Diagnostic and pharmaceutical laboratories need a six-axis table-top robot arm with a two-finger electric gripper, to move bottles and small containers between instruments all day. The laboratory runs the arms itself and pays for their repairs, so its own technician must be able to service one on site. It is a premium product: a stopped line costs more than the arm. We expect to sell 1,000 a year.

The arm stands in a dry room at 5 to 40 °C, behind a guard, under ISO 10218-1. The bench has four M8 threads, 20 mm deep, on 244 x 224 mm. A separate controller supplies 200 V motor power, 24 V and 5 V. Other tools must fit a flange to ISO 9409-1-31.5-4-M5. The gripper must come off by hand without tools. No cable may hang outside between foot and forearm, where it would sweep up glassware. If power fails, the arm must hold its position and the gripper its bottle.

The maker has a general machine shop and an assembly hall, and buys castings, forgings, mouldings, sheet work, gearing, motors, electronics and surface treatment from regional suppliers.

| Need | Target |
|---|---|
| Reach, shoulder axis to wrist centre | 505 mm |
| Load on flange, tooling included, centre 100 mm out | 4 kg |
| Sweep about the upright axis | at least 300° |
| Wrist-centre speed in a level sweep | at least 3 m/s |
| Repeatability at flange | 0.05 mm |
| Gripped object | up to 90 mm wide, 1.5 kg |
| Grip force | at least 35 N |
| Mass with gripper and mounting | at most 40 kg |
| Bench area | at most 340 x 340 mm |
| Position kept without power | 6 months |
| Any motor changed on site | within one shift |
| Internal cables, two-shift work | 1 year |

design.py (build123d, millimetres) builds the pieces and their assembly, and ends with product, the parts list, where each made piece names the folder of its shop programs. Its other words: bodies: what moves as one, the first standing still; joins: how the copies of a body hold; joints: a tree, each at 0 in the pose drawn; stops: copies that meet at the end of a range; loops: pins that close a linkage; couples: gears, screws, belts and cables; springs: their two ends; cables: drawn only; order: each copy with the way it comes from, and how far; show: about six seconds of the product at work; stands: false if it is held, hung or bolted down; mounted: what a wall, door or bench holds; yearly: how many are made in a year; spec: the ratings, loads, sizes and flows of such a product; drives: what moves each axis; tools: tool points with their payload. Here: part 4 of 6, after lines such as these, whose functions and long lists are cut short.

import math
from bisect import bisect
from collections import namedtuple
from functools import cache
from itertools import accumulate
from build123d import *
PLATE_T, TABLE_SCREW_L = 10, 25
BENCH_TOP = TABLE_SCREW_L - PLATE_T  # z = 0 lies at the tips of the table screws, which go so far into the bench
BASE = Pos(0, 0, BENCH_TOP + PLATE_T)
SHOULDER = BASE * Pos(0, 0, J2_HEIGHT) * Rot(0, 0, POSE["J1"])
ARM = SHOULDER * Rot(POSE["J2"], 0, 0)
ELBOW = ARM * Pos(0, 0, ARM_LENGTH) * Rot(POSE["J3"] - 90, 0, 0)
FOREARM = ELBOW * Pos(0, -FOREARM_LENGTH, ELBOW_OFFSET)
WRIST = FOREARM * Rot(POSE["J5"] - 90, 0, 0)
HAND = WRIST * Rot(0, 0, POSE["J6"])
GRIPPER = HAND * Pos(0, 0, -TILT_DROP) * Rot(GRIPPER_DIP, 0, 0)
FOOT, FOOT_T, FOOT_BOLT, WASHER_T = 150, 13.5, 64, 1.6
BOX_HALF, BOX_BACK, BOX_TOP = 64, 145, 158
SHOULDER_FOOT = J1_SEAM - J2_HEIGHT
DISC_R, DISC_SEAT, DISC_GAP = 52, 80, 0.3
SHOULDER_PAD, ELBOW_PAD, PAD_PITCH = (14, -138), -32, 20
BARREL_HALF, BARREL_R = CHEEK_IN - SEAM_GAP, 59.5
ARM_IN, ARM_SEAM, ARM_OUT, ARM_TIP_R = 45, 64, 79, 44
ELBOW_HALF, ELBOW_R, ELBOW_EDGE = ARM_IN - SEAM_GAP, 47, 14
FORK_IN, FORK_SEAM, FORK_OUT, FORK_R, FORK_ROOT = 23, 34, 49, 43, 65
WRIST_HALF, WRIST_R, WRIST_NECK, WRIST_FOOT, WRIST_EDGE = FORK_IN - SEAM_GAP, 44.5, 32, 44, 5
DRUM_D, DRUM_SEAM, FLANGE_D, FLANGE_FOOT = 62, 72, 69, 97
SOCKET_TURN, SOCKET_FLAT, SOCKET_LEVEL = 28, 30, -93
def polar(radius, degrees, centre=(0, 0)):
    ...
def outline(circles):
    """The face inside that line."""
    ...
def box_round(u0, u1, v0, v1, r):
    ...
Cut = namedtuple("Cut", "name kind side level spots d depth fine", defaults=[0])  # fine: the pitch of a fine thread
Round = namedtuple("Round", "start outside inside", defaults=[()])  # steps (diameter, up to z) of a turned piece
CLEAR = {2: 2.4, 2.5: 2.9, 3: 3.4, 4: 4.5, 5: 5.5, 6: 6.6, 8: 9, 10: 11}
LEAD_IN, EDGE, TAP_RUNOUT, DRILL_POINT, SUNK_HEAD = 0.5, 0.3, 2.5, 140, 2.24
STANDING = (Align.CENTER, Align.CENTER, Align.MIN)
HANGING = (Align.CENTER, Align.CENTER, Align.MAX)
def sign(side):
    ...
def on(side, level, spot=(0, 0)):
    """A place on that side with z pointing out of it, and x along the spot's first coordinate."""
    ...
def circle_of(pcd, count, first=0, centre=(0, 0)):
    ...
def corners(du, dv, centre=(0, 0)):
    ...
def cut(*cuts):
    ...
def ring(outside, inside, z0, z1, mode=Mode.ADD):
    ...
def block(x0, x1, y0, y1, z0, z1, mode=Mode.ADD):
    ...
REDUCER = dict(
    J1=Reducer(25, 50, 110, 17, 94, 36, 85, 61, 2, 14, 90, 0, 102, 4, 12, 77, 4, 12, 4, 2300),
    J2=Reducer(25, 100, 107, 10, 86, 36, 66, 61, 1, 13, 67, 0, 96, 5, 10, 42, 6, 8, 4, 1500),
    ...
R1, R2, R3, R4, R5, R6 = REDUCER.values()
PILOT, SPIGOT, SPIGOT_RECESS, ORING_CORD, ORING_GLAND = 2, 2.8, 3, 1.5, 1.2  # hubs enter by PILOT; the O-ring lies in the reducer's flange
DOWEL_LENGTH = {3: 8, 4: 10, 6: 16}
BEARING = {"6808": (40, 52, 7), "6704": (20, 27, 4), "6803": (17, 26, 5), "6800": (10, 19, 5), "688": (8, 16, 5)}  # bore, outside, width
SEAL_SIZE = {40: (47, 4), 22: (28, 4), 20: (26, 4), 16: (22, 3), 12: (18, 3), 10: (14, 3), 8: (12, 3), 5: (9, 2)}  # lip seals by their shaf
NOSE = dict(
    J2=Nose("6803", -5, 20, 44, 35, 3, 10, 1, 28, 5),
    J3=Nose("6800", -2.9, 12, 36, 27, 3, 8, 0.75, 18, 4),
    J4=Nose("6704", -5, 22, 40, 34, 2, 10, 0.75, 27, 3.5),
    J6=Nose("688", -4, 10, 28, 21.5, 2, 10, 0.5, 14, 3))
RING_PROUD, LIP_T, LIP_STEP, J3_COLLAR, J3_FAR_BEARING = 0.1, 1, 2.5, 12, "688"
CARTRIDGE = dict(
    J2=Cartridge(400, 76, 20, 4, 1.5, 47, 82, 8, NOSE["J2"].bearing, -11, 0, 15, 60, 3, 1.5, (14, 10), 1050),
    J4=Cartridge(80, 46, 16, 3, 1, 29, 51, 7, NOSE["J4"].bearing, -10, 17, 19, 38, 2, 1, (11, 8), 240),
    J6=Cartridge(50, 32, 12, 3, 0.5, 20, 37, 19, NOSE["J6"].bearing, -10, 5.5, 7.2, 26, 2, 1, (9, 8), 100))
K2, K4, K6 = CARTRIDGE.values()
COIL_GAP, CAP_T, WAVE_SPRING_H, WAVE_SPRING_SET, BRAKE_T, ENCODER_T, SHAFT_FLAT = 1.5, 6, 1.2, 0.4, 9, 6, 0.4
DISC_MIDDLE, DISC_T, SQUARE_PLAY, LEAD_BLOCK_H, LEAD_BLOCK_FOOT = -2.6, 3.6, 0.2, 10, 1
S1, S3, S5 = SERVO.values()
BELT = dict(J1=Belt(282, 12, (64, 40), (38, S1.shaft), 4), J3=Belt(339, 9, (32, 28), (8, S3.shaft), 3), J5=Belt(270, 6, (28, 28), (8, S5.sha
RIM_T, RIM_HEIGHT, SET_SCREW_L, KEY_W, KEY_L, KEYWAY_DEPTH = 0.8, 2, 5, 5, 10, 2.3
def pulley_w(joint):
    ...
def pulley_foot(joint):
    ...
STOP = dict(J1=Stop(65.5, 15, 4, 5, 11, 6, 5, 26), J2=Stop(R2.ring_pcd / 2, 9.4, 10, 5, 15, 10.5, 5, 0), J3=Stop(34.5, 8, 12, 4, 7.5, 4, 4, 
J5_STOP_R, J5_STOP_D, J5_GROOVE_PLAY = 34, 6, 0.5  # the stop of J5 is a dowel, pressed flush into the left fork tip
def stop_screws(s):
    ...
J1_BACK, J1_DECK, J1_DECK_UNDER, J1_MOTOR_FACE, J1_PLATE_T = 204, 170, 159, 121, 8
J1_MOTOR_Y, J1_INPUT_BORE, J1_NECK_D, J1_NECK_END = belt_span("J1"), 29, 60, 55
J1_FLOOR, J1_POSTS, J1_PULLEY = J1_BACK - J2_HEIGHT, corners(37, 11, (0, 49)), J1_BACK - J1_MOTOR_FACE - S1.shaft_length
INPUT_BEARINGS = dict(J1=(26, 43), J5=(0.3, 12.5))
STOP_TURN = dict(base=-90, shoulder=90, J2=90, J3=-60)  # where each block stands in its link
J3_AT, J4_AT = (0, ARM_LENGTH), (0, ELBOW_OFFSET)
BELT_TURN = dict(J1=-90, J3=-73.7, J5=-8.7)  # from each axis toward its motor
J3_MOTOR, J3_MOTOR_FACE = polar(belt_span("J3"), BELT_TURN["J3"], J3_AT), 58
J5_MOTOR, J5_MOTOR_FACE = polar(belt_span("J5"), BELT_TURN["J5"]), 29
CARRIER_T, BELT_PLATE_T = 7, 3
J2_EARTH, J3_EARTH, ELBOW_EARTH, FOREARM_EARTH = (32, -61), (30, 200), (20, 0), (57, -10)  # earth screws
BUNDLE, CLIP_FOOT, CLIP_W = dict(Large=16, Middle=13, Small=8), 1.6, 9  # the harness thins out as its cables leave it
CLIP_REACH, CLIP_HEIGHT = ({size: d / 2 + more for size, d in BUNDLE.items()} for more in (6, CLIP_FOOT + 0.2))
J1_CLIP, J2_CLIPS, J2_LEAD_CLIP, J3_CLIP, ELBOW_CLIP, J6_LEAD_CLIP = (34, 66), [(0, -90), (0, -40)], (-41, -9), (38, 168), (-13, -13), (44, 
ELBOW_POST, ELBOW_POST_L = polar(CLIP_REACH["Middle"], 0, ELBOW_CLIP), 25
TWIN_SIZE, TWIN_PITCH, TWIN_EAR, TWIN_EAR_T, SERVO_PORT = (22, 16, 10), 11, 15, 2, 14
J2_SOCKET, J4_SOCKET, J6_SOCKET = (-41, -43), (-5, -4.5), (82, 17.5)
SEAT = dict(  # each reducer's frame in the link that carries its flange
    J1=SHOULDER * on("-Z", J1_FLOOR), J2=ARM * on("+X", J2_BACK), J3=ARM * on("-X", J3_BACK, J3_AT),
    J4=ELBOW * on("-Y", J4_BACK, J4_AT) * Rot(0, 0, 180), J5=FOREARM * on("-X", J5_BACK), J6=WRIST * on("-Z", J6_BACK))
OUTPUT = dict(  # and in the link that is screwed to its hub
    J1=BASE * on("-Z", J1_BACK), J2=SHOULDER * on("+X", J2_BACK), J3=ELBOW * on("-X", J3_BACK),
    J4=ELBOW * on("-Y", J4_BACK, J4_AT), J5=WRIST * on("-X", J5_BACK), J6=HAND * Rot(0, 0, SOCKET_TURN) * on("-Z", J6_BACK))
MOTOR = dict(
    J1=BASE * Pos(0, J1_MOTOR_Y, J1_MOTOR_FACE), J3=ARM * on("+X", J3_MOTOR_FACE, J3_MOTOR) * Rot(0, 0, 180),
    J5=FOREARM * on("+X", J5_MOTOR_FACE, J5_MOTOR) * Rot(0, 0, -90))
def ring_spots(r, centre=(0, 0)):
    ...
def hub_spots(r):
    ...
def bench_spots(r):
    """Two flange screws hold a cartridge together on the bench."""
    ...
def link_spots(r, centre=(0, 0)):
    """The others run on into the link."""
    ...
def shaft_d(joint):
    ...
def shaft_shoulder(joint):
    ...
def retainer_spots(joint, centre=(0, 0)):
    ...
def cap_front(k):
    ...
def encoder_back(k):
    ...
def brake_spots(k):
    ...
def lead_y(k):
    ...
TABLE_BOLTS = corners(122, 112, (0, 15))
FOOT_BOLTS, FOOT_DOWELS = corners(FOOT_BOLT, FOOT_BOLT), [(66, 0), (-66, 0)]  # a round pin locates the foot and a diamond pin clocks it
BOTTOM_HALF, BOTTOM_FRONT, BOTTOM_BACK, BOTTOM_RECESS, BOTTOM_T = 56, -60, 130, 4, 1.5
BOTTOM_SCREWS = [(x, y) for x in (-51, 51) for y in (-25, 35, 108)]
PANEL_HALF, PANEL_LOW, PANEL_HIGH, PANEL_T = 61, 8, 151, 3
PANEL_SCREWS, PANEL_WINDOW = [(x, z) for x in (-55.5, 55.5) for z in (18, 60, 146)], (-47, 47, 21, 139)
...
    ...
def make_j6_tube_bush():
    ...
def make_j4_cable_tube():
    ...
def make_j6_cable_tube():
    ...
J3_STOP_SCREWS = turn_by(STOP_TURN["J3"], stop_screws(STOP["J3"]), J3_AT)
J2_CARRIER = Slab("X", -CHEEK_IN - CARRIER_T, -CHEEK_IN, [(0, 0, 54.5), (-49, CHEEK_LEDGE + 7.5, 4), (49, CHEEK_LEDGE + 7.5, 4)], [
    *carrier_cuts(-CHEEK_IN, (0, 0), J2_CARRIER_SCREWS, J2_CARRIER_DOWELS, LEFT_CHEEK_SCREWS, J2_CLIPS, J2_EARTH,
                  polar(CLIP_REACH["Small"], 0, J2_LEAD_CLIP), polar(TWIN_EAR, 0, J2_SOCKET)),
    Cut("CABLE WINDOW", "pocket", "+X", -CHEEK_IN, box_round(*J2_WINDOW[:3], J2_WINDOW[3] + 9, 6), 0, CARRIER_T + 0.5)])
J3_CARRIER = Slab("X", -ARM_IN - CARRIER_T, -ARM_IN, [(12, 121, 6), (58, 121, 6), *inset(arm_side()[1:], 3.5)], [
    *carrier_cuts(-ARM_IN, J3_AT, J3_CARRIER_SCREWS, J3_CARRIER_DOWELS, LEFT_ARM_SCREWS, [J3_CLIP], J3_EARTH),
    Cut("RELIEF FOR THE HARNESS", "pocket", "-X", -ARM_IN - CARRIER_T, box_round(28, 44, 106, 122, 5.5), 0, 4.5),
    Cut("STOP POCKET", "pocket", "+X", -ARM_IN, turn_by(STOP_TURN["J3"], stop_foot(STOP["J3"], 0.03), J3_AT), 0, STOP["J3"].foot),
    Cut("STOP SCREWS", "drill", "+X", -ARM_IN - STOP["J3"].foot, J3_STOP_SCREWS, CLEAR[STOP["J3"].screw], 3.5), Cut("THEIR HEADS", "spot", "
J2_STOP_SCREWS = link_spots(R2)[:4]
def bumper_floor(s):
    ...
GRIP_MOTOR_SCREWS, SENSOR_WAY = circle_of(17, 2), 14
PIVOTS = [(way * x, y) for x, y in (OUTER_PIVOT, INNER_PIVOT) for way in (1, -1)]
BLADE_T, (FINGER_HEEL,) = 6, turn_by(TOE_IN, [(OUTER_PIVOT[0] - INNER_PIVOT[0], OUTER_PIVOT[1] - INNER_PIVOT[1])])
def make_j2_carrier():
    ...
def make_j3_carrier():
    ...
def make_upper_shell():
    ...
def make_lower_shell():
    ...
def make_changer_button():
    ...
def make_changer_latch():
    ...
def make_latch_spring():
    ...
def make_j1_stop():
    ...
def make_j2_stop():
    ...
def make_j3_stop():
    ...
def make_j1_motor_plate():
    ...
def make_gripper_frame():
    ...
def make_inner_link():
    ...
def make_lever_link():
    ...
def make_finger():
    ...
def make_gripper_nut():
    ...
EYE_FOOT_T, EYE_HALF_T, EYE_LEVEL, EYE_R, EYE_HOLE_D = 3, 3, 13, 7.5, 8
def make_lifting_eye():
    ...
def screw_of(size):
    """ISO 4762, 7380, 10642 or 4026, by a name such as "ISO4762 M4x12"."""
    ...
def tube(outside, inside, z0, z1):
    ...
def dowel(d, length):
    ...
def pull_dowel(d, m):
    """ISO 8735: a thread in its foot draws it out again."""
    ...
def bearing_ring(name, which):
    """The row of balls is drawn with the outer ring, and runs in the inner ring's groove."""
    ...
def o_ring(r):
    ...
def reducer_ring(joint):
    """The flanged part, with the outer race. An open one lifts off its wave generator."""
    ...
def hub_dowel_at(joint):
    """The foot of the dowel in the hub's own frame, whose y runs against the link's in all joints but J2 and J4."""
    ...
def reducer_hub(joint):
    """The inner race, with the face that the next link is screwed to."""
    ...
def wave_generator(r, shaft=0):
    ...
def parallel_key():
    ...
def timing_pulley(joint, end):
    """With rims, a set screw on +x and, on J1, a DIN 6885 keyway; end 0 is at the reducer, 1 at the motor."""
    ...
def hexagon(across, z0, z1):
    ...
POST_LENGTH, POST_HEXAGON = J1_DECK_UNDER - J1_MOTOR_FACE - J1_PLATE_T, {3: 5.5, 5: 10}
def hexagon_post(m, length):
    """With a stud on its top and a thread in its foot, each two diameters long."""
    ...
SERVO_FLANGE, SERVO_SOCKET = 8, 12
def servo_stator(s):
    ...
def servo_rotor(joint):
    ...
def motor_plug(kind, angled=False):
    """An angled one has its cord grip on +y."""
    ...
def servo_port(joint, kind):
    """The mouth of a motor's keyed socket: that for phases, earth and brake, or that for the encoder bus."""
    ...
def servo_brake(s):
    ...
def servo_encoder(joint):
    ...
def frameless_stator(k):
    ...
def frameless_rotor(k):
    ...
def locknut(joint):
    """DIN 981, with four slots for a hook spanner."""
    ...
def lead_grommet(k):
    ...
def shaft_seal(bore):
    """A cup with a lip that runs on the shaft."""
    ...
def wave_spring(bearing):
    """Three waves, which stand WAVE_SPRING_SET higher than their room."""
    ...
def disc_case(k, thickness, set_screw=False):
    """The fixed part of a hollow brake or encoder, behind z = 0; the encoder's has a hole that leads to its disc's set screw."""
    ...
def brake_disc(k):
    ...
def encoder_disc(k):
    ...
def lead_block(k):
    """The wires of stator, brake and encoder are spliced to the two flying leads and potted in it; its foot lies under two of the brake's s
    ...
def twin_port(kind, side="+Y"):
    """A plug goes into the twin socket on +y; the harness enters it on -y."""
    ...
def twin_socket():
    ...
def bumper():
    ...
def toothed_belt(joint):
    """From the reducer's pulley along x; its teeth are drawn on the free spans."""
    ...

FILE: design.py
def harness_clip(size):
    height, reach = CLIP_HEIGHT[size], CLIP_REACH[size]
    with BuildPart() as clip:
        with BuildSketch(Plane.XZ):
            with Locations((0, height)):
                Circle(height)
            with Locations((-2, 0)):
                Rectangle(reach + 7, CLIP_FOOT, align=Align.MIN)
            with Locations((0, height)):
                Circle(height - CLIP_FOOT, mode=Mode.SUBTRACT)
        extrude(amount=CLIP_W / 2, both=True)
        with Locations((reach, 0)):
            Cylinder(CLEAR[3] / 2, 6, mode=Mode.SUBTRACT)
    return clip.part

def flanged_socket(pitch, m, body, behind, barrel, front):
    """A round, keyed panel socket on a square flange."""
    with BuildPart() as socket:
        with BuildSketch():
            RectangleRounded(2 * pitch + 2.5 * m, 2 * pitch + 2.5 * m, m)
            with Locations(*corners(pitch, pitch)):
                Circle(CLEAR[m] / 2, mode=Mode.SUBTRACT)
        extrude(amount=m)
        ring(body, 0, -behind, 0)
        ring(barrel, 0, m, front)
        ring(barrel - 4, 0, m, front, Mode.SUBTRACT)
        block(-1, 1, barrel / 2 - 3.5, barrel / 2 - 1, m, front - 1)
    return socket.part


LUG_T, LUG_REACH, LOCK_WASHER_T = 0.8, 10, 0.5


def ring_lug():
    with BuildPart() as lug:
        extrude(outline([(0, 0, 3), (6, 0, 1.5)]), amount=LUG_T)
        block(4.5, LUG_REACH, -1.8, 1.8, 0, 3)
        ring(3.2, 0, 0, LUG_T, Mode.SUBTRACT)
    return lug.part


USER_SOCKET_H, CAP_RIM, CAP_ROOF = 7, 3, 7.5  # so low that the plug on the flange swings over the cap


def socket_cap():
    with BuildPart() as cap:
        ring(20, 0, CAP_RIM, CAP_ROOF + 1.5)
        fillet(cap.edges().sort_by(Axis.Z)[-1], 1.5)
        ring(16, 0, CAP_RIM, CAP_ROOF, Mode.SUBTRACT)
    return cap.part


PORT_THREAD, UNION_OUT, UNION_IN, UNION_SOCKET = 4, 12, 16, 11


def port_plug():
    """The gasket under its hexagon seals on the valve block itself."""
    with BuildPart() as plug:
        hexagon(7, 0.5, 3.5)
        ring(7.5, 0, 0, 0.5)
        ring(5, 0, -PORT_THREAD, 0)
    return plug.part


def bulkhead_union():
    with BuildPart() as union:
        hexagon(14, 0, 4)
        ring(10, 0, -UNION_IN, UNION_OUT)
        ring(3, 0, -UNION_IN, UNION_OUT, Mode.SUBTRACT)
        cut(Cut("", "spot", "+Z", UNION_OUT, [(0, 0)], 4.1, UNION_SOCKET), Cut("", "spot", "-Z", -UNION_IN, [(0, 0)], 4.1, UNION_SOCKET))
    return union.part


def union_nut():
    with BuildPart() as nut:
        hexagon(14, 0, 4)
        ring(10, 0, 0, 4, Mode.SUBTRACT)
    return nut.part


MANIFOLD_FOOT = PORT_SEAT - MANIFOLD_H


def valve_terminal():
    """The manifold, with a push-in fitting for the supply."""
    with BuildPart() as manifold:
        extrude(Plane.XY.offset(PORT_SEAT) * outline(box_round(-14, 14, 100, 127, 4)), amount=-MANIFOLD_H)
        extrude(Plane.XY.offset(PORT_SEAT) * outline(VALVE_BOSS), amount=PORT_T)
        with Locations((*VALVE_SUPPLY, MANIFOLD_FOOT)):
            Cylinder(3.8, UNION_SOCKET, align=HANGING)
        cut(Cut("", "spot", "+Z", PORT_SEAT + PORT_T, AIR_PORTS, 5, 7), Cut("", "spot", "+Z", PORT_SEAT, VALVE_SCREWS, 3, 7), Cut("", "spot", "+Z", MANIFOLD_FOOT, [VALVE_SUPPLY], 4.1, UNION_SOCKET))
    return manifold.part


def solenoid_valve():
    with BuildPart() as valve:
        Box(*VALVE_SIZE, align=HANGING)
        chamfer(valve.edges().filter_by(Axis.X).group_by(Axis.Z)[0], 0.5)
    return valve.part


def hole_plug():
    with BuildPart() as plug:
        ring(FORK_WINDOW + 2.8, 0, -PLUG_LIP, 0)
        ring(FORK_WINDOW + 0.4, FORK_WINDOW - 3, -5, -PLUG_LIP)
    return plug.part


PLUG_Y, PLUG_END, GREEN_END = -SOCKET_FLAT - 15, -46, BODY_HALF + 33


def flange_socket():
    with BuildPart() as socket:
        block(-17, 17, -SOCKET_FLAT - 10, -SOCKET_FLAT, -FLANGE_FOOT - 1, -77)
        chamfer(socket.edges().filter_by(Axis.Z).group_by(Axis.Y)[0], 2)
        cut(Cut("", "spot", "-Y", -SOCKET_FLAT - 10, FLANGE_SOCKET_SCREWS, 6, 4), Cut("", "spot", "-Y", -SOCKET_FLAT - 6, FLANGE_SOCKET_SCREWS, CLEAR[3], 6),
            Cut("", "spot", "-Y", -SOCKET_FLAT - 10, [(0, SOCKET_LEVEL)], 7, 6))
    return socket.part


def angled_plug():
    with BuildPart() as plug:
        block(-14, 12, PLUG_Y - 5, PLUG_Y + 5, SOCKET_LEVEL - 5.5, SOCKET_LEVEL + 5.5)
        fillet(plug.edges(), 1.5)
        with BuildSketch(Plane((0, PLUG_Y, SOCKET_LEVEL))):
            Polygon((-13, 0), (-13, 4.4), (-30, 4.2), (-31, 3.6), (PLUG_END, 3), (PLUG_END, 0), align=None)
        revolve(axis=Axis((0, PLUG_Y, SOCKET_LEVEL), (1, 0, 0)))
        with Locations(on("+Y", PLUG_Y + 5, (0, SOCKET_LEVEL))):
            Cylinder(3.51, 5.5, align=STANDING)
    return plug.part


def locating_pin(shank, proud, diamond=False):
    r = CLOCK_PIN_D / 2
    with BuildPart() as pin:
        ring(CLOCK_PIN_D, 0, 0, shank + proud - CLOCK_PIN_NOSE)
        chamfer(pin.edges().sort_by(Axis.Z)[0], EDGE)
        with Locations((0, 0, shank + proud - CLOCK_PIN_NOSE)):
            Cone(r, r - 1, CLOCK_PIN_NOSE, align=STANDING)
        if diamond:  # relieved toward the round pin, so that it only clocks
            with BuildSketch(Plane.XY.offset(shank)):
                Circle(r + 1)
                Polygon((r - 0.5, 0), (0, r + 1.5), (0.5 - r, 0), (0, -r - 1.5), align=None, mode=Mode.SUBTRACT)
            extrude(amount=proud, mode=Mode.SUBTRACT)
    return pin.part


def m8_socket(pins):
    with BuildPart() as socket:
        hexagon(9.4, 0, 2)
        ring(8, 0, -10, 7)
        ring(5.5, 0, 1, 7, Mode.SUBTRACT)
        with Locations(*((x, y, 1) for x, y in circle_of(3.4, pins))):
            Cylinder(0.5, 1.5, align=STANDING)
    return socket.part


def green_plug():
    with BuildPart() as plug:
        with BuildSketch(Plane.XZ):
            Polygon((0, 2.5), (2.76, 2.5), (2.76, 7), (4.6, 7), (4.6, 20), (3.2, GREEN_END - BODY_HALF), (0, GREEN_END - BODY_HALF), align=None)
        revolve(axis=Axis.Z)
    return plug.part


THRUST_SEATS = (THRUST_COLLAR[0] - THRUST_BEARING[2], THRUST_COLLAR[1])


def gripper_motor():
    outside, _, width = THRUST_BEARING
    with BuildPart() as motor:
        ring(GRIP_MOTOR_D, 0, -GRIP_MOTOR_L, 0)
        ring(SPINDLE_M + 0.1, 0, -16, 0, Mode.SUBTRACT)
        ring(outside, 0, THRUST_SEATS[0], THRUST_SEATS[1] + width, Mode.SUBTRACT)
        ring(9.1, 0, 5.9 - GRIP_MOTOR_L, -14.9, Mode.SUBTRACT)
        with Locations(*GRIP_MOTOR_SCREWS):
            Cylinder(1, 5.5, align=HANGING, mode=Mode.SUBTRACT)
    return motor.part


def gripper_spindle():  # its collar runs between two thrust bearings, which take the nut's pull off the gears
    return turned(Round(6 - GRIP_MOTOR_L, [(9, -15), (SPINDLE_M, THRUST_COLLAR[0]), (11, THRUST_COLLAR[1]), (SPINDLE_M, SPINDLE_L)]))


def thermal_pad():  # at its free thickness; the shell squeezes it onto the board
    with BuildPart() as pad:
        Box(*THERMAL_PAD, align=HANGING)
    return pad.part


PAD_T, PAD_D, PAD_WINDOW, LENS_D, LENS_T = 2, 25, 7, 5, 1  # the proximity sensor looks out through a lens and a window in the pad
BLADE_GAP = 0.15  # on each side of the finger's blade in the sensor, which its screw draws onto the blade's back
FINGER_PAD = Flat(PAD_T, [(-0.5, 0, PAD_D / 2), (0.5, 0, PAD_D / 2)], [(PAD_WINDOW, [(0, 0)])])


def make_finger_pad():
    return flat_piece(FINGER_PAD)


def fingertip_sensor():
    """Along z, from the pad outward; the finger's blade slides in from +x."""
    back = TIP_T - PAD_INSET
    with BuildPart() as sensor:
        ring(TIP_D, 0, -3, back)
        chamfer(sensor.edges().sort_by(Axis.Z)[-1], 2.5)
        ring(TIP_D - 4, 0, -4.5, -3)
        ring(TIP_D - 1, 0, PAD_T - PAD_INSET, -4.5)
        chamfer(sensor.edges().sort_by(Axis.Z)[0], 1.5)
        block(-6, TIP_D, -FINGER_HALF_T - BLADE_GAP, FINGER_HALF_T + BLADE_GAP, -0.6, BLADE_T, Mode.SUBTRACT)
        ring(16, 0, back - 2, back, Mode.SUBTRACT)
        ring(CLEAR[4], 0, BLADE_T, back, Mode.SUBTRACT)
        ring(LENS_D, 0, PAD_T - PAD_INSET, PAD_T - PAD_INSET + LENS_T, Mode.SUBTRACT)
    return sensor.part


BOTTLE_BELOW, BOTTLE_NECK, BOTTLE_TOP = 49, 88, 103


def bottle():
    r = BOTTLE_D / 2
    with BuildPart() as glass:
        for wall, mode in ((0, Mode.ADD), (2.5, Mode.SUBTRACT)):
            with BuildSketch(Plane.XZ) as section:
                with BuildLine():
                    Polyline((9 - wall, BOTTLE_NECK - 2 - wall), (9 - wall, BOTTLE_TOP), (0, BOTTLE_TOP), (0, wall), (r - wall, wall), (r - wall, 66))
                    TangentArc((r - wall, 66), (9 - wall, BOTTLE_NECK - 2 - wall), tangent=(0, 1))
                make_face()
                fillet(section.vertices().sort_by_distance((r, 0, 0))[0], 4 - wall)
            revolve(axis=Axis.Z, mode=mode)
    return glass.part


def bottle_cap():
    return turned(Round(BOTTLE_NECK + 2, [(24, BOTTLE_TOP + 3)], [(18, BOTTLE_TOP + 1.5), (12, BOTTLE_TOP + 3)]))


def dropper_bulb():
    with BuildPart() as bulb:
        ring(13.5, 0, BOTTLE_TOP + 3, BOTTLE_TOP + 22)
        fillet(bulb.edges().sort_by(Axis.Z)[-1], 6.5)
        ring(12, 0, BOTTLE_TOP, BOTTLE_TOP + 3)
    return bulb.part


# ---------------------------------------------------------------- where things lie
PANEL = BASE * on("-Y", BOX_BACK + PANEL_T)
PORT = FOREARM * Pos(0, 0, PORT_SEAT)
DRUM = HAND * Rot(0, 0, SOCKET_TURN)
LATCH_SPRINGS = [HAND * on("-Y", BUTTON_BACK + LATCH_STROKE, s) for s in SPRING_SPOTS]
HATCH = PANEL * Pos(0, 0, -HATCH_T)
BOTTOM = BASE * Pos(0, 0, BOTTOM_RECESS - BOTTOM_T)
PULLEYS = {joint: (place, MOTOR[joint] * Pos(0, 0, pulley_foot(joint))) for joint, place in dict(  # at the reducer, at the motor
    J1=OUTPUT["J1"] * Pos(0, 0, J1_PULLEY), J3=ARM * on("+X", J3_MOTOR_FACE + pulley_foot("J3"), J3_AT), J5=FOREARM * on("+X", J5_MOTOR_FACE + pulley_foot("J5"))).items()}
BELT_ENDS = ("input", "motor")
STOPS = [  # joint, body and place of each block
    ("J1", "base", BASE * Pos(0, 0, J1_DECK) * Rot(0, 0, STOP_TURN["base"])), ("J1", "shoulder", SHOULDER * Rot(0, 0, STOP_TURN["shoulder"]) * on("-Z", SHOULDER_FOOT)),
    ("J2", "lower arm", SEAT["J2"] * Pos(0, 0, R2.flange + STOP["J2"].foot) * Rot(0, 0, STOP_TURN["J2"])), ("J3", "lower arm", ARM * on("+X", -ARM_IN, J3_AT) * Rot(0, 0, STOP_TURN["J3"]))]
SUPPORTS = [ARM * on("+X", -BARREL_HALF), ELBOW * on("+X", -ELBOW_HALF), FOREARM * on("+X", -J5_BEARING)]
CLIP_BRACKET = FOREARM * on("+X", -FORK_SEAM - CLIP_BRACKET_T, (FOREARM_WINDOW[1], 0))
LIFTING_EYE = ELBOW * Pos(0, ELBOW_PAD, ELBOW_R - 0.8)
Clip = namedtuple("Clip", "size body place")
CLIPS = {
    "base": Clip("Large", "base", BOTTOM * Pos(*J1_CLIP, STANDOFF_L) * Rot(0, 0, 180)),
    **{name: Clip("Large", "shoulder", SHOULDER * on("-X", J2_CARRIER.low, s)) for name, s in zip(("cheek", "J2 hub"), J2_CLIPS)},
    "arm": Clip("Large", "lower arm", ARM * on("-X", J3_CARRIER.low, J3_CLIP)),
    "elbow": Clip("Middle", "elbow", ELBOW * on("-X", J3_HUB_FACE - 7 - ELBOW_POST_L, ELBOW_CLIP)),
    "forearm": Clip("Middle", "forearm", FOREARM * on("-Y", FOREARM_WINDOW[1] - 2 * CLIP_BRACKET_T, FOREARM_CLIP) * Rot(0, 0, -90)),
    "J2 lead": Clip("Small", "shoulder", SHOULDER * on("-X", J2_CARRIER.low, J2_LEAD_CLIP)),
    "J6 lead": Clip("Small", "forearm", FOREARM * on("-X", -FORK_SEAM, J6_LEAD_CLIP) * Rot(0, 0, 90))}
TWIN_SOCKET = dict(J2=SHOULDER * on("-X", J2_CARRIER.low, J2_SOCKET) * Rot(0, 0, 180), J4=ELBOW * on("-Y", CAP_SEAT + TWIN_EAR_T, J4_SOCKET), J6=FOREARM * on("-X", -FORK_SEAM, J6_SOCKET) * Rot(0, 0, 90))
PLUGGED_IN = dict(J1="base", J2="shoulder", J3="lower arm", J4="elbow", J5="forearm", J6="forearm")  # the link that each motor's plugs lie in
ANGLED = ("J3", "J5")
EARTH_SEAT = {
    "base": PANEL * Pos(*EARTH_STUD, PANEL_T), "shoulder": SHOULDER * on("-X", J2_CARRIER.low, J2_EARTH) * Rot(0, 0, 180),
    "lower arm": ARM * on("-X", J3_CARRIER.low, J3_EARTH) * Rot(0, 0, 90), "elbow": ELBOW * on("+Y", CAP_SEAT, ELBOW_EARTH) * Rot(0, 0, 120),
    "forearm": FOREARM * on("-X", -FORK_SEAM, FOREARM_EARTH)}
SIDES = [GRIPPER, GRIPPER * Rot(0, 180, 0)]  # right and left finger
SWING = swing(OPENING)
KNUCKLE = Pos(*polar(LINK_LENGTH, SWING - 90, INNER_PIVOT)) * Rot(0, 0, -TOE_IN)
TIPS = [side * KNUCKLE * on("+X", 0, (-TIP_REACH, 0)) for side in SIDES]
GRIP_MOTOR = GRIPPER * on("-Y", FRAME_FRONT + FRAME_WALL)
TOOL_POINT = (GRIPPER * Pos(0, KNUCKLE.position.Y - TIP_REACH)).position
BOTTLE = Pos(TOOL_POINT - Vector(0, 0, BOTTLE_BELOW))


def places(frame, side, level, spots):
    return [frame * on(side, level, s) for s in spots]


def along(joint, z):
    return SEAT[joint] * Pos(0, 0, z)


def shaft_bearings(joint):
    """The one that locates the shaft, and the one that slides."""
    k = CARTRIDGE.get(joint)
    return [along(joint, shaft_shoulder(joint)), along(joint, cap_front(k) + WAVE_SPRING_H - BEARING[k.bearing][2] if k else J3_FAR_SEAT)]


def nut_at(joint):
    return along(joint, REDUCER[joint].cam_end)


def inner_seal_at(joint):
    return nut_at(joint) * Pos(0, 0, NOSE[joint].nut_t + SEAL_SIZE[REDUCER[joint].bore][1])


def brake_at(joint):
    return along(joint, cap_front(CARTRIDGE[joint]) - CAP_T)


def encoder_at(joint):
    return along(joint, encoder_back(CARTRIDGE[joint]) + ENCODER_T)


def plug_at(joint, kind):
    return TWIN_SOCKET[joint] * twin_port(kind) if joint in CARTRIDGE else MOTOR[joint] * servo_port(joint, kind)


def clips_of(size):
    return [clip.place for clip in CLIPS.values() if clip.size == size]


def tube_ends(joint):
    return [SEAT[joint] * on(side, z) for side, z in zip(("-Z", "+Z"), cable_tube_of(joint)[1:])]


def wave_spring_at(joint):
    return shaft_bearings(joint)[1] * Pos(0, 0, -WAVE_SPRING_H)


def belt_at(joint):
    return PULLEYS[joint][0] * Pos(0, 0, (pulley_w(joint) - BELT[joint].width) / 2) * Rot(0, 0, BELT_TURN[joint])


def set_screw_at(joint, end):
    flat = BELT[joint].bores[end] / 2 - (0.01 if joint == "J1" else SHAFT_FLAT)
    return PULLEYS[joint][end] * on("+X", flat + SET_SCREW_L, (0, pulley_w(joint) / 2))


def cover_screws(name, frame):
    return places(frame, COVER[name].side, COVER[name].seat, COVER[name].spots)


CARRIED_BY = dict(J1="base", J2="lower arm", J3="lower arm", J4="elbow", J5="forearm", J6="wrist")  # each motor's link
SCREWS = {  # size, body, places; the shaft nuts and all screws but those of the covers and earth lugs go in with thread locker, which is not listed as a join
    "table": (f"ISO10642 M8x{TABLE_SCREW_L}", "base", places(BASE, "+Z", 0, TABLE_BOLTS)),
    "foot": ("ISO4762 M10x25", "base", places(BASE, "+Z", FOOT_T + WASHER_T, FOOT_BOLTS)),
    "bottom plate": ("ISO7380 M4x8", "base", places(BASE, "-Z", BOTTOM_RECESS - BOTTOM_T, BOTTOM_SCREWS)),
    "panel": ("ISO7380 M4x8", "base", places(PANEL, "-Z", 0, PANEL_SCREWS)),
    "main socket": ("ISO4762 M3x6", "base", places(PANEL, "-Z", -3, MAIN_SOCKET_SCREWS)),
    "signal socket": ("ISO4762 M2x6", "base", places(PANEL, "-Z", -2, SIGNAL_SOCKET_SCREWS)),
    **{f"{body} earth": ("ISO7380 M3x5", body, [seat * Pos(0, 0, LOCK_WASHER_T + LUG_T)]) for body, seat in EARTH_SEAT.items()},
    "hatch": ("ISO7380 M4x10", "base", places(HATCH, "-Z", 0, HATCH_SCREWS)),
    "battery board": ("ISO4762 M3x6", "base", places(HATCH, "+Z", STANDOFF_L + BOARD_T, STANDOFFS)),
    **{f"{body} stop": ("ISO10642 M5x12", body, places(place, "+Z", 0, stop_screws(STOP[joint]))) for joint, body, place in STOPS[:2]},
    "J2 stop": ("ISO4762 M5x35", "lower arm", places(SEAT["J2"], "+Z", R2.flange + STOP["J2"].foot, J2_STOP_SCREWS)),
    "J3 stop": ("ISO7380 M4x6", "lower arm", places(ARM, "-X", J3_CARRIER.low + 1, J3_STOP_SCREWS)),
    **{f"{name} clip": ("ISO7380 M3x5", body, [place * Pos(CLIP_REACH[size], 0, CLIP_FOOT)]) for name, (size, body, place) in CLIPS.items()},
    "clip bracket": ("ISO7380 M3x6", "forearm", places(CLIP_BRACKET, "-Z", 0, CLIP_BRACKET_HOLES)),
    **{f"{joint} socket": ("ISO7380 M3x5", PLUGGED_IN[joint], [place * on(*(("-Z", 0) if joint == "J4" else ("+Z", TWIN_EAR_T)), (-TWIN_EAR, 0))]) for joint, place in TWIN_SOCKET.items()},
    "J1 hub": ("ISO4762 M4x16", "base", places(BASE, "-Z", J1_DECK_UNDER, hub_spots(R1))),
    "J1 motor": ("ISO4762 M5x16", "base", places(MOTOR["J1"], "-Z", -SERVO_FLANGE, circle_of(S1.pcd, 4, 45))),
    "J1 plate": ("ISO4762 M5x16", "base", places(BASE, "-Z", J1_MOTOR_FACE, J1_POSTS)),
    "J1 flange": ("ISO4762 M4x25", "shoulder", places(SEAT["J1"], "+Z", R1.flange, ring_spots(R1))),
    "J2 hub": ("ISO4762 M6x20", "shoulder", places(SHOULDER, "+X", DISC_SEAT, hub_spots(R2))),
    "J2 carrier": ("ISO4762 M5x16", "shoulder", places(SHOULDER, "-X", J2_CARRIER.low, J2_CARRIER_SCREWS)),
    "Right cheek cover": ("ISO4762 M3x10", "shoulder", cover_screws("Right cheek cover", SHOULDER)),
    "Left cheek cover": ("ISO4762 M3x8", "shoulder", cover_screws("Left cheek cover", SHOULDER)),
    "J3 flange": ("ISO4762 M3x16", "lower arm", places(ARM, "+X", ARM_SEAM - 3.5, ring_spots(R3, J3_AT))),
    "J3 motor": ("ISO4762 M3x8", "lower arm", places(MOTOR["J3"], "+Z", BELT_PLATE_T, circle_of(S3.pcd, 4, 45))),
    "J3 plate": ("ISO4762 M3x8", "lower arm", places(MOTOR["J3"], "+Z", BELT_PLATE_T, BELT_PLATE_SCREWS)),
    "J3 carrier": ("ISO4762 M5x16", "lower arm", places(ARM, "-X", J3_CARRIER.low, J3_CARRIER_SCREWS)),
    "Right arm cover": ("ISO4762 M3x10", "lower arm", cover_screws("Right arm cover", ARM)),
    "Left arm cover": ("ISO4762 M3x8", "lower arm", cover_screws("Left arm cover", ARM)),
    "J3 hub": ("ISO4762 M5x16", "elbow", places(ELBOW, "-X", J3_HUB_FACE - 7, hub_spots(R3))),
    "Elbow cap": ("ISO4762 M3x8", "elbow", cover_screws("Elbow cap", ELBOW)),
    "lifting eye": ("ISO7380 M4x8", "elbow", places(LIFTING_EYE, "+Z", EYE_FOOT_T, circle_of(PAD_PITCH, 2))),
    "J4 hub": ("ISO4762 M4x16", "forearm", places(FOREARM, "-Y", J4_HUB_FACE - 8, hub_spots(R4))),
    "J5 flange": ("ISO4762 M3x12", "forearm", places(SEAT["J5"], "-Z", 0, ring_spots(R5))),
    "J5 motor": ("ISO4762 M3x8", "forearm", places(MOTOR["J5"], "+Z", BELT_PLATE_T, circle_of(S5.pcd, 4, 45))),
    "J5 plate": ("ISO4762 M3x8", "forearm", places(MOTOR["J5"], "+Z", BELT_PLATE_T, BELT_PLATE_SCREWS)),
    "port plate": ("ISO7380 M3x8", "forearm", places(PORT, "+Z", PORT_T, PORT_SCREWS)),
    "valves": ("ISO7380 M3x8", "forearm", places(PORT, "+Z", PORT_T, VALVE_SCREWS)),
    "user socket": ("ISO4762 M2x6", "forearm", places(PORT, "+Z", PORT_T + 2, USER_SOCKET_SCREWS)),
    "Right forearm cover": ("ISO4762 M3x10", "forearm", cover_screws("Right forearm cover", FOREARM)),
    "Left forearm cover": ("ISO4762 M3x10", "forearm", cover_screws("Left forearm cover", FOREARM)),
    "J5 hub": ("ISO4762 M4x12", "wrist", places(WRIST, "-X", J5_HUB_FACE - WRIST_WALL, J5_HUB_SCREWS)),
    "wrist": ("ISO7380 M3x5", "wrist", places(WRIST, "-Y", WRIST_SCREW_SEAT, WRIST_SCREW)),
    "wrist hub": ("ISO4762 M3x20", "wrist", places(WRIST, "-X", -FORK_SEAM, WRIST_HUB_SCREWS)),
    **{f"{joint} {name}": (size, CARRIED_BY[joint], places(SEAT[joint], "+Z", REDUCER[joint].flange, spots)) for joint, name, size, spots in (
        ("J2", "bench", "ISO4762 M5x16", bench_spots(R2)), ("J4", "bench", "ISO4762 M3x20", bench_spots(R4)), ("J6", "bench", "ISO4762 M3x16", bench_spots(R6)),
        ("J2", "flange", "ISO4762 M5x30", link_spots(R2)[len(J2_STOP_SCREWS):]), ("J4", "flange", "ISO4762 M3x30", link_spots(R4)), ("J6", "flange", "ISO4762 M3x35", link_spots(R6)))},
    **{f"{joint} brake": (f"ISO4762 M{k.screw}x20", CARRIED_BY[joint], [SEAT[joint] * on("-Z", encoder_back(k) - LEAD_BLOCK_FOOT * (y < 0), (x, y)) for x, y in brake_spots(k)]) for joint, k in CARTRIDGE.items()},
    **{f"{joint} cap": ("ISO10642 M2x5", CARRIED_BY[joint], [brake_at(joint) * on(side, sign(side) * (k.can / 2 - CAP_SCREW_SUNK), (0, CAP_T / 2)) for side in ("+X", "-X")]) for joint, k in CARTRIDGE.items()},
    **{f"{joint} encoder disc": ("ISO4026 M2x3", f"{joint} motor", [encoder_at(joint) * on("+X", k.square / 2 + 3, (0, DISC_MIDDLE))]) for joint, k in CARTRIDGE.items()},
    **{f"{joint} retainer": (f"ISO10642 M{n.screw}x{n.screw_l}", CARRIED_BY[joint], places(SEAT[joint], "+Z", 0, retainer_spots(joint))) for joint, n in NOSE.items()},
    **{f"{joint} {name} pulley": (f"ISO4026 M{b.set_screw}x{SET_SCREW_L}", f"{joint} {name}", [set_screw_at(joint, end)]) for joint, b in BELT.items() for end, name in enumerate(BELT_ENDS)},
    "J6 hub": ("ISO4762 M3x10", "hand", places(DRUM, "-Z", DISC_TOP + 4, hub_spots(R6))),
    "flange socket": ("ISO4762 M3x12", "hand", places(DRUM, "-Y", -SOCKET_FLAT - 6, FLANGE_SOCKET_SCREWS)),
    "drum": ("ISO7380 M3x5", "hand", places(DRUM, "-Y", DRUM_SCREW_SEAT, DRUM_SCREW)),
    "tool flange": ("ISO4762 M3x8", "hand", places(DRUM, "-Z", TOOL_DISC + 3.2, circle_of(DISC_PCD, 4, 45))),
    "adapter": ("ISO4762 M5x12", "hand", places(HAND, "-Z", ADAPTER_FOOT + 5, TOOL_SCREWS)),
    "changer": ("ISO4762 M6x16", "hand", places(HAND, "-Z", CHANGER_FOOT + 8, CHANGER_SCREWS)),
    "clocking pin": ("ISO4026 M6x5", "hand", places(HAND, "+X", CLOCK_PIN[0][0] + 3 + 5, [(0, BUTTON_LEVEL)])),
    "pull stud": ("ISO4762 M4x20", "gripper", places(HAND, "-Z", STUD_SCREW_SEAT, [(0, 0)])),
    **{f"{name} tilt M{m}": (f"ISO10642 M{m}x16", "gripper", places(side, "+X", EAR_FACE - EAR_COVER_T, spots)) for name, side in zip(("right", "left"), SIDES) for m, spots in TILT_SCREWS},
    "gripper motor": ("ISO4762 M2x6", "gripper", places(GRIPPER, "-Y", FRAME_FRONT + 2.1, GRIP_MOTOR_SCREWS)),
    "gripper board": ("ISO4762 M2.5x6", "gripper", places(GRIPPER * Pos(*GRIP_BOARD_AT), "+Z", GRIP_BOARD_SEAT + BOARD_T, GRIP_BOARD_HOLES)),
    "shells": ("ISO4762 M2.5x30", "gripper", places(GRIPPER, "-Z", -SHELL_SEAT, SHELL_SCREWS)),
    "lower shell": ("ISO4762 M2.5x8", "gripper", places(GRIPPER, "-Z", -SHELL_SEAT, BELLY_SCREWS)),
    **{f"{name} sensor": ("ISO7380 M4x8", f"{name} finger", [tip * Pos(0, 0, TIP_T - PAD_INSET - 2)]) for name, tip in zip(("right", "left"), TIPS)}}

SCREW_KIND = {"ISO4762": "Screw", "ISO7380": "Button screw", "ISO10642": "Countersunk screw", "ISO4026": "Set screw"}


def screw_name(size):
    return f"{SCREW_KIND[size.split()[0]]} {size.split()[1]}"


def screws(size):
    screw = screw_of(size)
    return [place * screw for which, _, spots in SCREWS.values() if which == size for place in spots]


def screws_of(label):
    """The names of the copies in one line of SCREWS."""
    size, _, spots = SCREWS[label]
    before = sum(len(s) for which, _, s in list(SCREWS.values())[:list(SCREWS).index(label)] if which == size)
    return [f"{screw_name(size)}-{before + k + 1}" for k in range(len(spots))]


def at_each(spots, piece):
    return [place * piece for place in spots]


if __name__ == "__main__":
    assembly = Compound(children=[
        Pos(0, 0, BENCH_TOP) * make_mounting_plate(),  # Mounting plate-1
        BASE * make_base(),  # Base-1
        BASE * Pos(*FOOT_DOWELS[0], -PLATE_T) * dowel(6, DOWEL_LENGTH[6]),  # Foot dowel-1
        BASE * Pos(*FOOT_DOWELS[1], -PLATE_T) * locating_pin(PLATE_T, DOWEL_LENGTH[6] - PLATE_T, diamond=True),  # Foot diamond pin-1
        *at_each(places(BASE, "+Z", FOOT_T, FOOT_BOLTS), tube(18, 10.5, 0, WASHER_T)),  # Foot washer
        BOTTOM * make_bottom_plate(),  # Bottom plate-1
        PANEL * Pos(0, 0, PANEL_T) * make_panel_gasket(),  # Panel gasket-1
        PANEL * make_connector_panel(),  # Connector panel-1
        PANEL * on("-Z", 0, MAIN_SOCKET) * flanged_socket(MAIN_SOCKET_PITCH, 3, MAIN_SOCKET_D, 16, 44.4, 22),  # Main socket-1
        PANEL * on("-Z", 0, SIGNAL_SOCKET) * flanged_socket(USER_SOCKET_PITCH, 2, 18, 16, 16, 12),  # Signal socket-1
        *at_each(EARTH_SEAT.values(), tube(6, 3.2, 0, LOCK_WASHER_T)),  # Earth lock washer
        *at_each([seat * Pos(0, 0, LOCK_WASHER_T) for seat in EARTH_SEAT.values()], ring_lug()),  # Earth lug
        PANEL * on("-Z", 0, AIR_INLET) * bulkhead_union(),  # Air inlet-1
        PANEL * Pos(*AIR_INLET, PANEL_T) * union_nut(),  # Inlet nut-1
        HATCH * make_battery_hatch(),  # Battery hatch-1
        *at_each([*places(HATCH, "+Z", 0, STANDOFFS), BOTTOM * Pos(*J1_CLIP_POST)], tube(STANDOFF_D, 3, 0, STANDOFF_L)),  # Standoff
        HATCH * Pos(*BATTERY_AT, STANDOFF_L) * make_battery_board(),  # Battery board-1
        *at_each([place for _, _, place in STOPS[:2]], make_j1_stop()),  # J1 stop
        STOPS[2][2] * make_j2_stop(),  # J2 stop-1
        STOPS[2][2] * Pos(STOP["J2"].r, 0, -STOP["J2"].foot - 8) * dowel(6, 16),  # Stop dowel-1
        FOREARM * on("+X", -FORK_SEAM, (J5_STOP_R, 0)) * pull_dowel(J5_STOP_D, 4),  # J5 stop dowel-1
        STOPS[3][2] * make_j3_stop(),  # J3 stop-1
        *at_each([place * on(side, sign(side) * bumper_floor(STOP[joint]), (STOP[joint].r, STOP[joint].bumper_z)) for joint, _, place in STOPS for side in ("+Y", "-Y")], bumper()),  # Bumper
        *at_each([OUTPUT[joint] * hub_dowel_at(joint) for joint in ("J1", "J2", "J3", "J4")], dowel(4, DOWEL_LENGTH[4])),  # Hub dowel
        *at_each([*(OUTPUT[joint] * hub_dowel_at(joint) for joint in ("J5", "J6")), DRUM * Pos(*DISC_DOWEL[0], DISC_TOP - 4)], dowel(3, DOWEL_LENGTH[3])),  # Small dowel
        SEAT["J1"] * reducer_ring("J1"),  # J1 flexspline-1
        OUTPUT["J1"] * reducer_hub("J1"),  # J1 circular spline-1
        OUTPUT["J1"] * wave_generator(R1),  # J1 wave generator-1
        *at_each([along("J1", z) for z in INPUT_BEARINGS["J1"]], bearing_ring("6808", "inner")),  # J1 input bearing inner
        *at_each([along("J1", z) for z in INPUT_BEARINGS["J1"]], bearing_ring("6808", "outer")),  # J1 input bearing outer
        *at_each([along("J1", SEAL_SIZE[40][1] - SPIGOT), along("J1", J1_NECK_END)], shaft_seal(40)),  # J1 input seal
        SEAT["J1"] * make_j1_sleeve(),  # J1 sleeve-1
        PULLEYS["J1"][0] * timing_pulley("J1", 0),  # J1 input pulley-1
        PULLEYS["J1"][1] * timing_pulley("J1", 1),  # J1 motor pulley-1
        belt_at("J1") * toothed_belt("J1"),  # J1 belt-1
        *at_each([place * Pos(0, bore / 2) for place, bore in zip(PULLEYS["J1"], BELT["J1"].bores)], parallel_key()),  # Key
        MOTOR["J1"] * make_j1_motor_plate(),  # J1 motor plate-1
        *at_each(places(BASE, "+Z", J1_MOTOR_FACE + J1_PLATE_T, J1_POSTS), hexagon_post(5, POST_LENGTH)),  # Motor post
        SHOULDER * make_shoulder(),  # Shoulder-1
        SHOULDER * make_j2_carrier(),  # J2 carrier-1
        SHOULDER * make_right_cheek_cover(),  # Right cheek cover-1
        SHOULDER * make_left_cheek_cover(),  # Left cheek cover-1
        ARM * make_lower_arm(),  # Lower arm-1
        ARM * make_j3_carrier(),  # J3 carrier-1
        ARM * make_right_arm_cover(),  # Right arm cover-1
        ARM * make_left_arm_cover(),  # Left arm cover-1
        *at_each(clips_of("Large"), harness_clip("Large")),  # Large clip
        *at_each(clips_of("Middle"), harness_clip("Middle")),  # Middle clip
        *at_each(clips_of("Small"), harness_clip("Small")),  # Small clip
        ELBOW * on("+X", J3_HUB_FACE - 7 - ELBOW_POST_L, ELBOW_POST) * hexagon_post(3, ELBOW_POST_L),  # Harness post-1
        CLIP_BRACKET * make_clip_bracket(),  # Clip bracket-1
        WRIST * on("-X", 1.5 - WRIST_HALF) * tube(24.4, BUNDLE["Small"], 0, 6),  # Cable grip-1
        *at_each([plug_at(joint, "power") for joint in CARTRIDGE], motor_plug("power")),  # Power plug
        *at_each([plug_at(joint, "encoder") for joint in CARTRIDGE], motor_plug("encoder")),  # Encoder plug
        *at_each([plug_at(joint, "power") for joint in ANGLED], motor_plug("power", angled=True)),  # Angled power plug
        *at_each([plug_at(joint, "encoder") for joint in ANGLED], motor_plug("encoder", angled=True)),  # Angled encoder plug
        SEAT["J3"] * make_j3_input_shaft(),  # J3 input shaft-1
        SEAT["J3"] * make_j3_bearing_retainer(),  # J3 bearing retainer-1
        SEAT["J3"] * make_j3_spacer_sleeve(),  # J3 spacer sleeve-1
        nut_at("J3") * locknut("J3"),  # J3 shaft nut-1
        SEAT["J3"] * on("-Z", R3.length) * wave_spring(J3_FAR_BEARING),  # J3 wave spring-1
        *at_each([MOTOR["J3"], MOTOR["J5"]], make_belt_motor_plate()),  # Belt motor plate
        ARM * on("+X", ARM_SEAM, J3_AT) * shaft_seal(J3_COLLAR),  # J3 seal-1
        PULLEYS["J3"][0] * timing_pulley("J3", 0),  # J3 input pulley-1
        PULLEYS["J3"][1] * timing_pulley("J3", 1),  # J3 motor pulley-1
        *at_each(PULLEYS["J5"], timing_pulley("J5", 0)),  # J5 pulley
        belt_at("J3") * toothed_belt("J3"),  # J3 belt-1
        belt_at("J5") * toothed_belt("J5"),  # J5 belt-1
        ELBOW * make_elbow(),  # Elbow-1
        ELBOW * make_elbow_cap(),  # Elbow cap-1
        LIFTING_EYE * make_lifting_eye(),  # Lifting eye-1
        FOREARM * make_forearm(),  # Forearm-1
        FOREARM * make_right_forearm_cover(),  # Right forearm cover-1
        FOREARM * make_left_forearm_cover(),  # Left forearm cover-1
        FOREARM * on("-Y", FORK_ROOT) * hole_plug(),  # Fork plug-1
        PORT * make_port_plate(),  # Port plate-1
        FOREARM * valve_terminal(),  # Valve terminal-1
        *at_each(places(FOREARM, "+Z", MANIFOLD_FOOT, VALVE_SPOTS), solenoid_valve()),  # Solenoid valve
        *at_each(places(PORT, "+Z", PORT_T, AIR_PORTS), port_plug()),  # Air port plug
        PORT * Pos(*USER_SOCKET, PORT_T) * flanged_socket(USER_SOCKET_PITCH, 2, 18, 16, 16, USER_SOCKET_H),  # User socket-1
        PORT * Pos(*USER_SOCKET, PORT_T) * socket_cap(),  # Socket cap-1
        WRIST * make_wrist(),  # Wrist-1
        WRIST * on("-X", 1.5 - WRIST_HALF) * make_wrist_hub(),  # Wrist hub-1
        SEAT["J4"] * make_j4_cable_tube(),  # J4 cable tube-1
        SEAT["J6"] * make_j6_cable_tube(),  # J6 cable tube-1
        *at_each(tube_ends("J4"), make_j4_tube_bush()),  # J4 tube bush
        *at_each(tube_ends("J6"), make_j6_tube_bush()),  # J6 tube bush
        MOTOR["J1"] * servo_stator(S1),  # J1 stator-1
        MOTOR["J1"] * servo_rotor("J1"),  # J1 rotor-1
        MOTOR["J1"] * servo_brake(S1),  # J1 brake-1
        MOTOR["J1"] * servo_encoder("J1"),  # J1 encoder-1
        MOTOR["J3"] * servo_stator(S3),  # J3 stator-1
        MOTOR["J3"] * servo_rotor("J3"),  # J3 rotor-1
        MOTOR["J3"] * servo_brake(S3),  # J3 brake-1
        MOTOR["J3"] * servo_encoder("J3"),  # J3 encoder-1
        MOTOR["J5"] * servo_stator(S5),  # J5 stator-1
        MOTOR["J5"] * servo_rotor("J5"),  # J5 rotor-1
        MOTOR["J5"] * servo_brake(S5),  # J5 brake-1
        MOTOR["J5"] * servo_encoder("J5"),  # J5 encoder-1
        SEAT["J2"] * reducer_ring("J2"),  # J2 circular spline-1
        OUTPUT["J2"] * reducer_hub("J2"),  # J2 flexspline-1
        SEAT["J2"] * wave_generator(R2, shaft_d("J2")),  # J2 wave generator-1
        SEAT["J3"] * reducer_ring("J3"),  # J3 circular spline-1
        OUTPUT["J3"] * reducer_hub("J3"),  # J3 flexspline-1
        SEAT["J3"] * wave_generator(R3, shaft_d("J3")),  # J3 wave generator-1
        SEAT["J4"] * reducer_ring("J4"),  # J4 circular spline-1
        OUTPUT["J4"] * reducer_hub("J4"),  # J4 flexspline-1
        SEAT["J4"] * wave_generator(R4, shaft_d("J4")),  # J4 wave generator-1
        SEAT["J5"] * reducer_ring("J5"),  # J5 circular spline-1
        OUTPUT["J5"] * reducer_hub("J5"),  # J5 flexspline-1
        SEAT["J5"] * wave_generator(R5),  # J5 wave generator-1
        *at_each([along("J5", z) for z in INPUT_BEARINGS["J5"]], bearing_ring("688", "inner")),  # J5 input bearing inner
        *at_each([along("J5", z) for z in INPUT_BEARINGS["J5"]], bearing_ring("688", "outer")),  # J5 input bearing outer
        along("J5", SEAL_SIZE[8][1] - SPIGOT) * shaft_seal(8),  # J5 input seal-1
        SEAT["J6"] * reducer_ring("J6"),  # J6 circular spline-1
        OUTPUT["J6"] * reducer_hub("J6"),  # J6 flexspline-1
        SEAT["J6"] * wave_generator(R6, shaft_d("J6")),  # J6 wave generator-1
        along("J1", ORING_GLAND / 2) * o_ring(R1),  # J1 O-ring-1
        along("J2", ORING_GLAND / 2) * o_ring(R2),  # J2 O-ring-1
        along("J3", ORING_GLAND / 2) * o_ring(R3),  # J3 O-ring-1
        along("J4", ORING_GLAND / 2) * o_ring(R4),  # J4 O-ring-1
        along("J6", ORING_GLAND / 2) * o_ring(R6),  # J6 O-ring-1
        SEAT["J2"] * make_j2_motor_housing(),  # J2 motor housing-1
        brake_at("J2") * make_j2_end_cap(),  # J2 end cap-1
        SEAT["J2"] * make_j2_rotor_shaft(),  # J2 rotor shaft-1
        SEAT["J2"] * frameless_stator(K2),  # J2 stator-1
        SEAT["J2"] * frameless_rotor(K2),  # J2 rotor-1
        brake_at("J2") * disc_case(K2, BRAKE_T),  # J2 brake-1
        brake_at("J2") * brake_disc(K2),  # J2 brake disc-1
        encoder_at("J2") * disc_case(K2, ENCODER_T, set_screw=True),  # J2 encoder-1
        encoder_at("J2") * encoder_disc(K2),  # J2 encoder disc-1
        along("J2", encoder_back(K2)) * lead_block(K2),  # J2 lead block-1
        TWIN_SOCKET["J2"] * twin_socket(),  # J2 power socket-1
        wave_spring_at("J2") * wave_spring(K2.bearing),  # J2 wave spring-1
        SEAT["J2"] * shaft_seal(NOSE["J2"].sleeve),  # J2 seal-1
        SEAT["J2"] * make_j2_bearing_retainer(),  # J2 bearing retainer-1
        SEAT["J2"] * make_j2_spacer_sleeve(),  # J2 spacer sleeve-1
        nut_at("J2") * locknut("J2"),  # J2 shaft nut-1
        SEAT["J4"] * make_j4_motor_housing(),  # J4 motor housing-1
        brake_at("J4") * make_j4_end_cap(),  # J4 end cap-1
        SEAT["J4"] * make_j4_rotor_shaft(),  # J4 rotor shaft-1
        SEAT["J4"] * frameless_stator(K4),  # J4 stator-1
        SEAT["J4"] * frameless_rotor(K4),  # J4 rotor-1
        brake_at("J4") * disc_case(K4, BRAKE_T),  # J4 brake-1
        brake_at("J4") * brake_disc(K4),  # J4 brake disc-1
        encoder_at("J4") * disc_case(K4, ENCODER_T, set_screw=True),  # J4 encoder-1
        encoder_at("J4") * encoder_disc(K4),  # J4 encoder disc-1
        along("J4", encoder_back(K4)) * lead_block(K4),  # J4 lead block-1
        TWIN_SOCKET["J4"] * twin_socket(),  # J4 power socket-1
        wave_spring_at("J4") * wave_spring(K4.bearing),  # J4 wave spring-1
        SEAT["J4"] * shaft_seal(NOSE["J4"].sleeve),  # J4 seal-1
        SEAT["J4"] * make_j4_bearing_retainer(),  # J4 bearing retainer-1
        SEAT["J4"] * make_j4_spacer_sleeve(),  # J4 spacer sleeve-1
        nut_at("J4") * make_j4_shaft_nut(),  # J4 shaft nut-1
        inner_seal_at("J4") * shaft_seal(R4.bore),  # J4 inner seal-1
        SEAT["J6"] * make_j6_motor_housing(),  # J6 motor housing-1
        brake_at("J6") * make_j6_end_cap(),  # J6 end cap-1
        SEAT["J6"] * make_j6_rotor_shaft(),  # J6 rotor shaft-1
        SEAT["J6"] * frameless_stator(K6),  # J6 stator-1
        SEAT["J6"] * frameless_rotor(K6),  # J6 rotor-1
        brake_at("J6") * disc_case(K6, BRAKE_T),  # J6 brake-1
        brake_at("J6") * brake_disc(K6),  # J6 brake disc-1
        encoder_at("J6") * disc_case(K6, ENCODER_T, set_screw=True),  # J6 encoder-1
        encoder_at("J6") * encoder_disc(K6),  # J6 encoder disc-1
        along("J6", encoder_back(K6)) * lead_block(K6),  # J6 lead block-1
        TWIN_SOCKET["J6"] * twin_socket(),  # J6 power socket-1
        wave_spring_at("J6") * wave_spring(K6.bearing),  # J6 wave spring-1
        SEAT["J6"] * shaft_seal(NOSE["J6"].sleeve),  # J6 seal-1
        SEAT["J6"] * make_j6_bearing_retainer(),  # J6 bearing retainer-1
        SEAT["J6"] * make_j6_spacer_sleeve(),  # J6 spacer sleeve-1
        nut_at("J6") * make_j6_shaft_nut(),  # J6 shaft nut-1
        inner_seal_at("J6") * shaft_seal(R6.bore),  # J6 inner seal-1
        brake_at("J2") * Pos(0, lead_y(K2)) * lead_grommet(K2),  # Large grommet-1
        *at_each([brake_at(joint) * Pos(0, lead_y(CARTRIDGE[joint])) for joint in ("J4", "J6")], lead_grommet(K4)),  # Small grommet
        *at_each(SUPPORTS, bearing_ring("6808", "inner")),  # Bearing 6808 inner
        *at_each(SUPPORTS, bearing_ring("6808", "outer")),  # Bearing 6808 outer
        *at_each(shaft_bearings("J2"), bearing_ring("6803", "inner")),  # Bearing 6803 inner
        *at_each(shaft_bearings("J2"), bearing_ring("6803", "outer")),  # Bearing 6803 outer
        *at_each(shaft_bearings("J4"), bearing_ring("6704", "inner")),  # Bearing 6704 inner
        *at_each(shaft_bearings("J4"), bearing_ring("6704", "outer")),  # Bearing 6704 outer
        *at_each(shaft_bearings("J6") + shaft_bearings("J3")[1:], bearing_ring("688", "inner")),  # Bearing 688 inner
        *at_each(shaft_bearings("J6") + shaft_bearings("J3")[1:], bearing_ring("688", "outer")),  # Bearing 688 outer
        *at_each(shaft_bearings("J3")[:1], bearing_ring("6800", "inner")),  # Bearing 6800 inner
        *at_each(shaft_bearings("J3")[:1], bearing_ring("6800", "outer")),  # Bearing 6800 outer
        DRUM * make_flange_drum(),  # Flange drum-1
        DRUM * flange_socket(),  # Flange socket-1
        DRUM * angled_plug(),  # Angled plug-1
        HAND * make_tool_flange(),  # Tool flange-1
        HAND * Pos(*TOOL_DOWEL[0], ADAPTER_FOOT + ADAPTER_RECESS) * dowel(5, 10),  # Tool dowel-1
        HAND * make_tool_adapter(),  # Tool adapter-1
        HAND * make_changer_ring(),  # Changer ring-1
        HAND * make_changer_button(),  # Changer button-1
        HAND * make_changer_latch(),  # Changer latch-1
        HAND * Pos(0, LATCH_PIN_Y, LATCH_TOP - 10.2) * dowel(3, 10),  # Latch pin-1
        *at_each(LATCH_SPRINGS, make_latch_spring()),  # Latch spring
        HAND * on("-Z", CLOCK_PIN_TOP, *CLOCK_PIN) * locating_pin(CLOCK_PIN_TOP - CHANGER_FOOT, PIN_BUSH_L),  # Clocking pin-1
        HAND * on("-Z", DIAMOND_PIN_TOP, *DIAMOND_PIN) * locating_pin(DIAMOND_PIN_TOP - CHANGER_FOOT, PIN_BUSH_L, diamond=True),  # Diamond pin-1
        *at_each(places(HAND, "-Z", CHANGER_FOOT, CLOCK_PIN + DIAMOND_PIN), turned(Round(0, [(PIN_BUSH_D, PIN_BUSH_L)], [(CLOCK_PIN_D + CLOCK_PIN_PLAY, PIN_BUSH_L)]))),  # Pin bush
        HAND * make_pull_stud(),  # Pull stud-1
        *at_each([side * on("+X", EAR_FACE - EAR_COVER_T) for side in SIDES], make_ear_cover()),  # Ear cover
        HAND * make_gripper_bracket(),  # Gripper bracket-1
        GRIPPER * make_gripper_frame(),  # Gripper frame-1
        SIDES[0] * make_upper_shell(),  # Upper shell-1
        SIDES[1] * make_lower_shell(),  # Lower shell-1
        GRIPPER * Pos(*GRIP_BOARD_AT, GRIP_BOARD_SEAT) * make_gripper_board(),  # Gripper board-1
        *at_each(places(GRIPPER * Pos(*GRIP_BOARD_AT), "+Z", FRAME_HALF_T, GRIP_BOARD_HOLES), tube(6, 2.7, 0, 0.5)),  # Board washer
        GRIPPER * Pos(*GRIP_BOARD_AT) * Pos(*GRIP_BRIDGE, FRAME_HALF_T + BOARD_ROOM_H) * thermal_pad(),  # Thermal pad-1
        GRIP_MOTOR * gripper_motor(),  # Gripper motor-1
        GRIP_MOTOR * gripper_spindle(),  # Gripper spindle-1
        *at_each([GRIP_MOTOR * Pos(0, 0, z) for z in THRUST_SEATS], tube(*THRUST_BEARING[:2], 0, THRUST_BEARING[2])),  # Thrust bearing
        GRIPPER * Pos(0, nut_y(OPENING)) * make_gripper_nut(),  # Gripper nut-1
        GRIPPER * on("+X", BODY_HALF, GRIP_SOCKETS[0]) * m8_socket(4),  # Gripper socket-1
        GRIPPER * on("+X", BODY_HALF, GRIP_SOCKETS[1]) * m8_socket(3),  # Service socket-1
        GRIPPER * on("+X", BODY_HALF, GRIP_SOCKETS[0]) * green_plug(),  # Green plug-1
        GRIPPER * on("+X", BODY_HALF - 4.5, GRIP_LAMP) * dowel(3, 5),  # Status lamp-1
        *at_each([side * Pos(*OUTER_PIVOT) * Rot(0, 0, SWING - 90) for side in SIDES], make_lever_link()),  # Lever link
        *at_each([side * Pos(*INNER_PIVOT) * Rot(0, 0, SWING - 90) for side in SIDES], make_inner_link()),  # Inner link
        *at_each([side * KNUCKLE for side in SIDES], make_finger()),  # Finger
        *at_each(places(GRIPPER, "+Z", 1 - HEAD_TOP, PIVOTS), dowel(PIN_D, 28)),  # Pivot pin
        *at_each([side * KNUCKLE * Pos(0, 0, -10) for side in SIDES], dowel(PIN_D, 20)),  # Finger pin
        *at_each([side * Pos(*polar(LINK_LENGTH, SWING - 90, OUTER_PIVOT), -8) for side in SIDES], dowel(PIN_D, 16)),  # Lever pin
        *at_each(TIPS, fingertip_sensor()),  # Fingertip sensor
        *at_each([tip * Pos(-5.5, 2.5, TIP_T - PAD_INSET - 2) for tip in TIPS], dowel(3, 1.5)),  # Fingertip lamp
        *at_each([tip * Pos(0, 0, PAD_T - PAD_INSET) for tip in TIPS], tube(LENS_D, 0, 0, LENS_T)),  # Fingertip lens
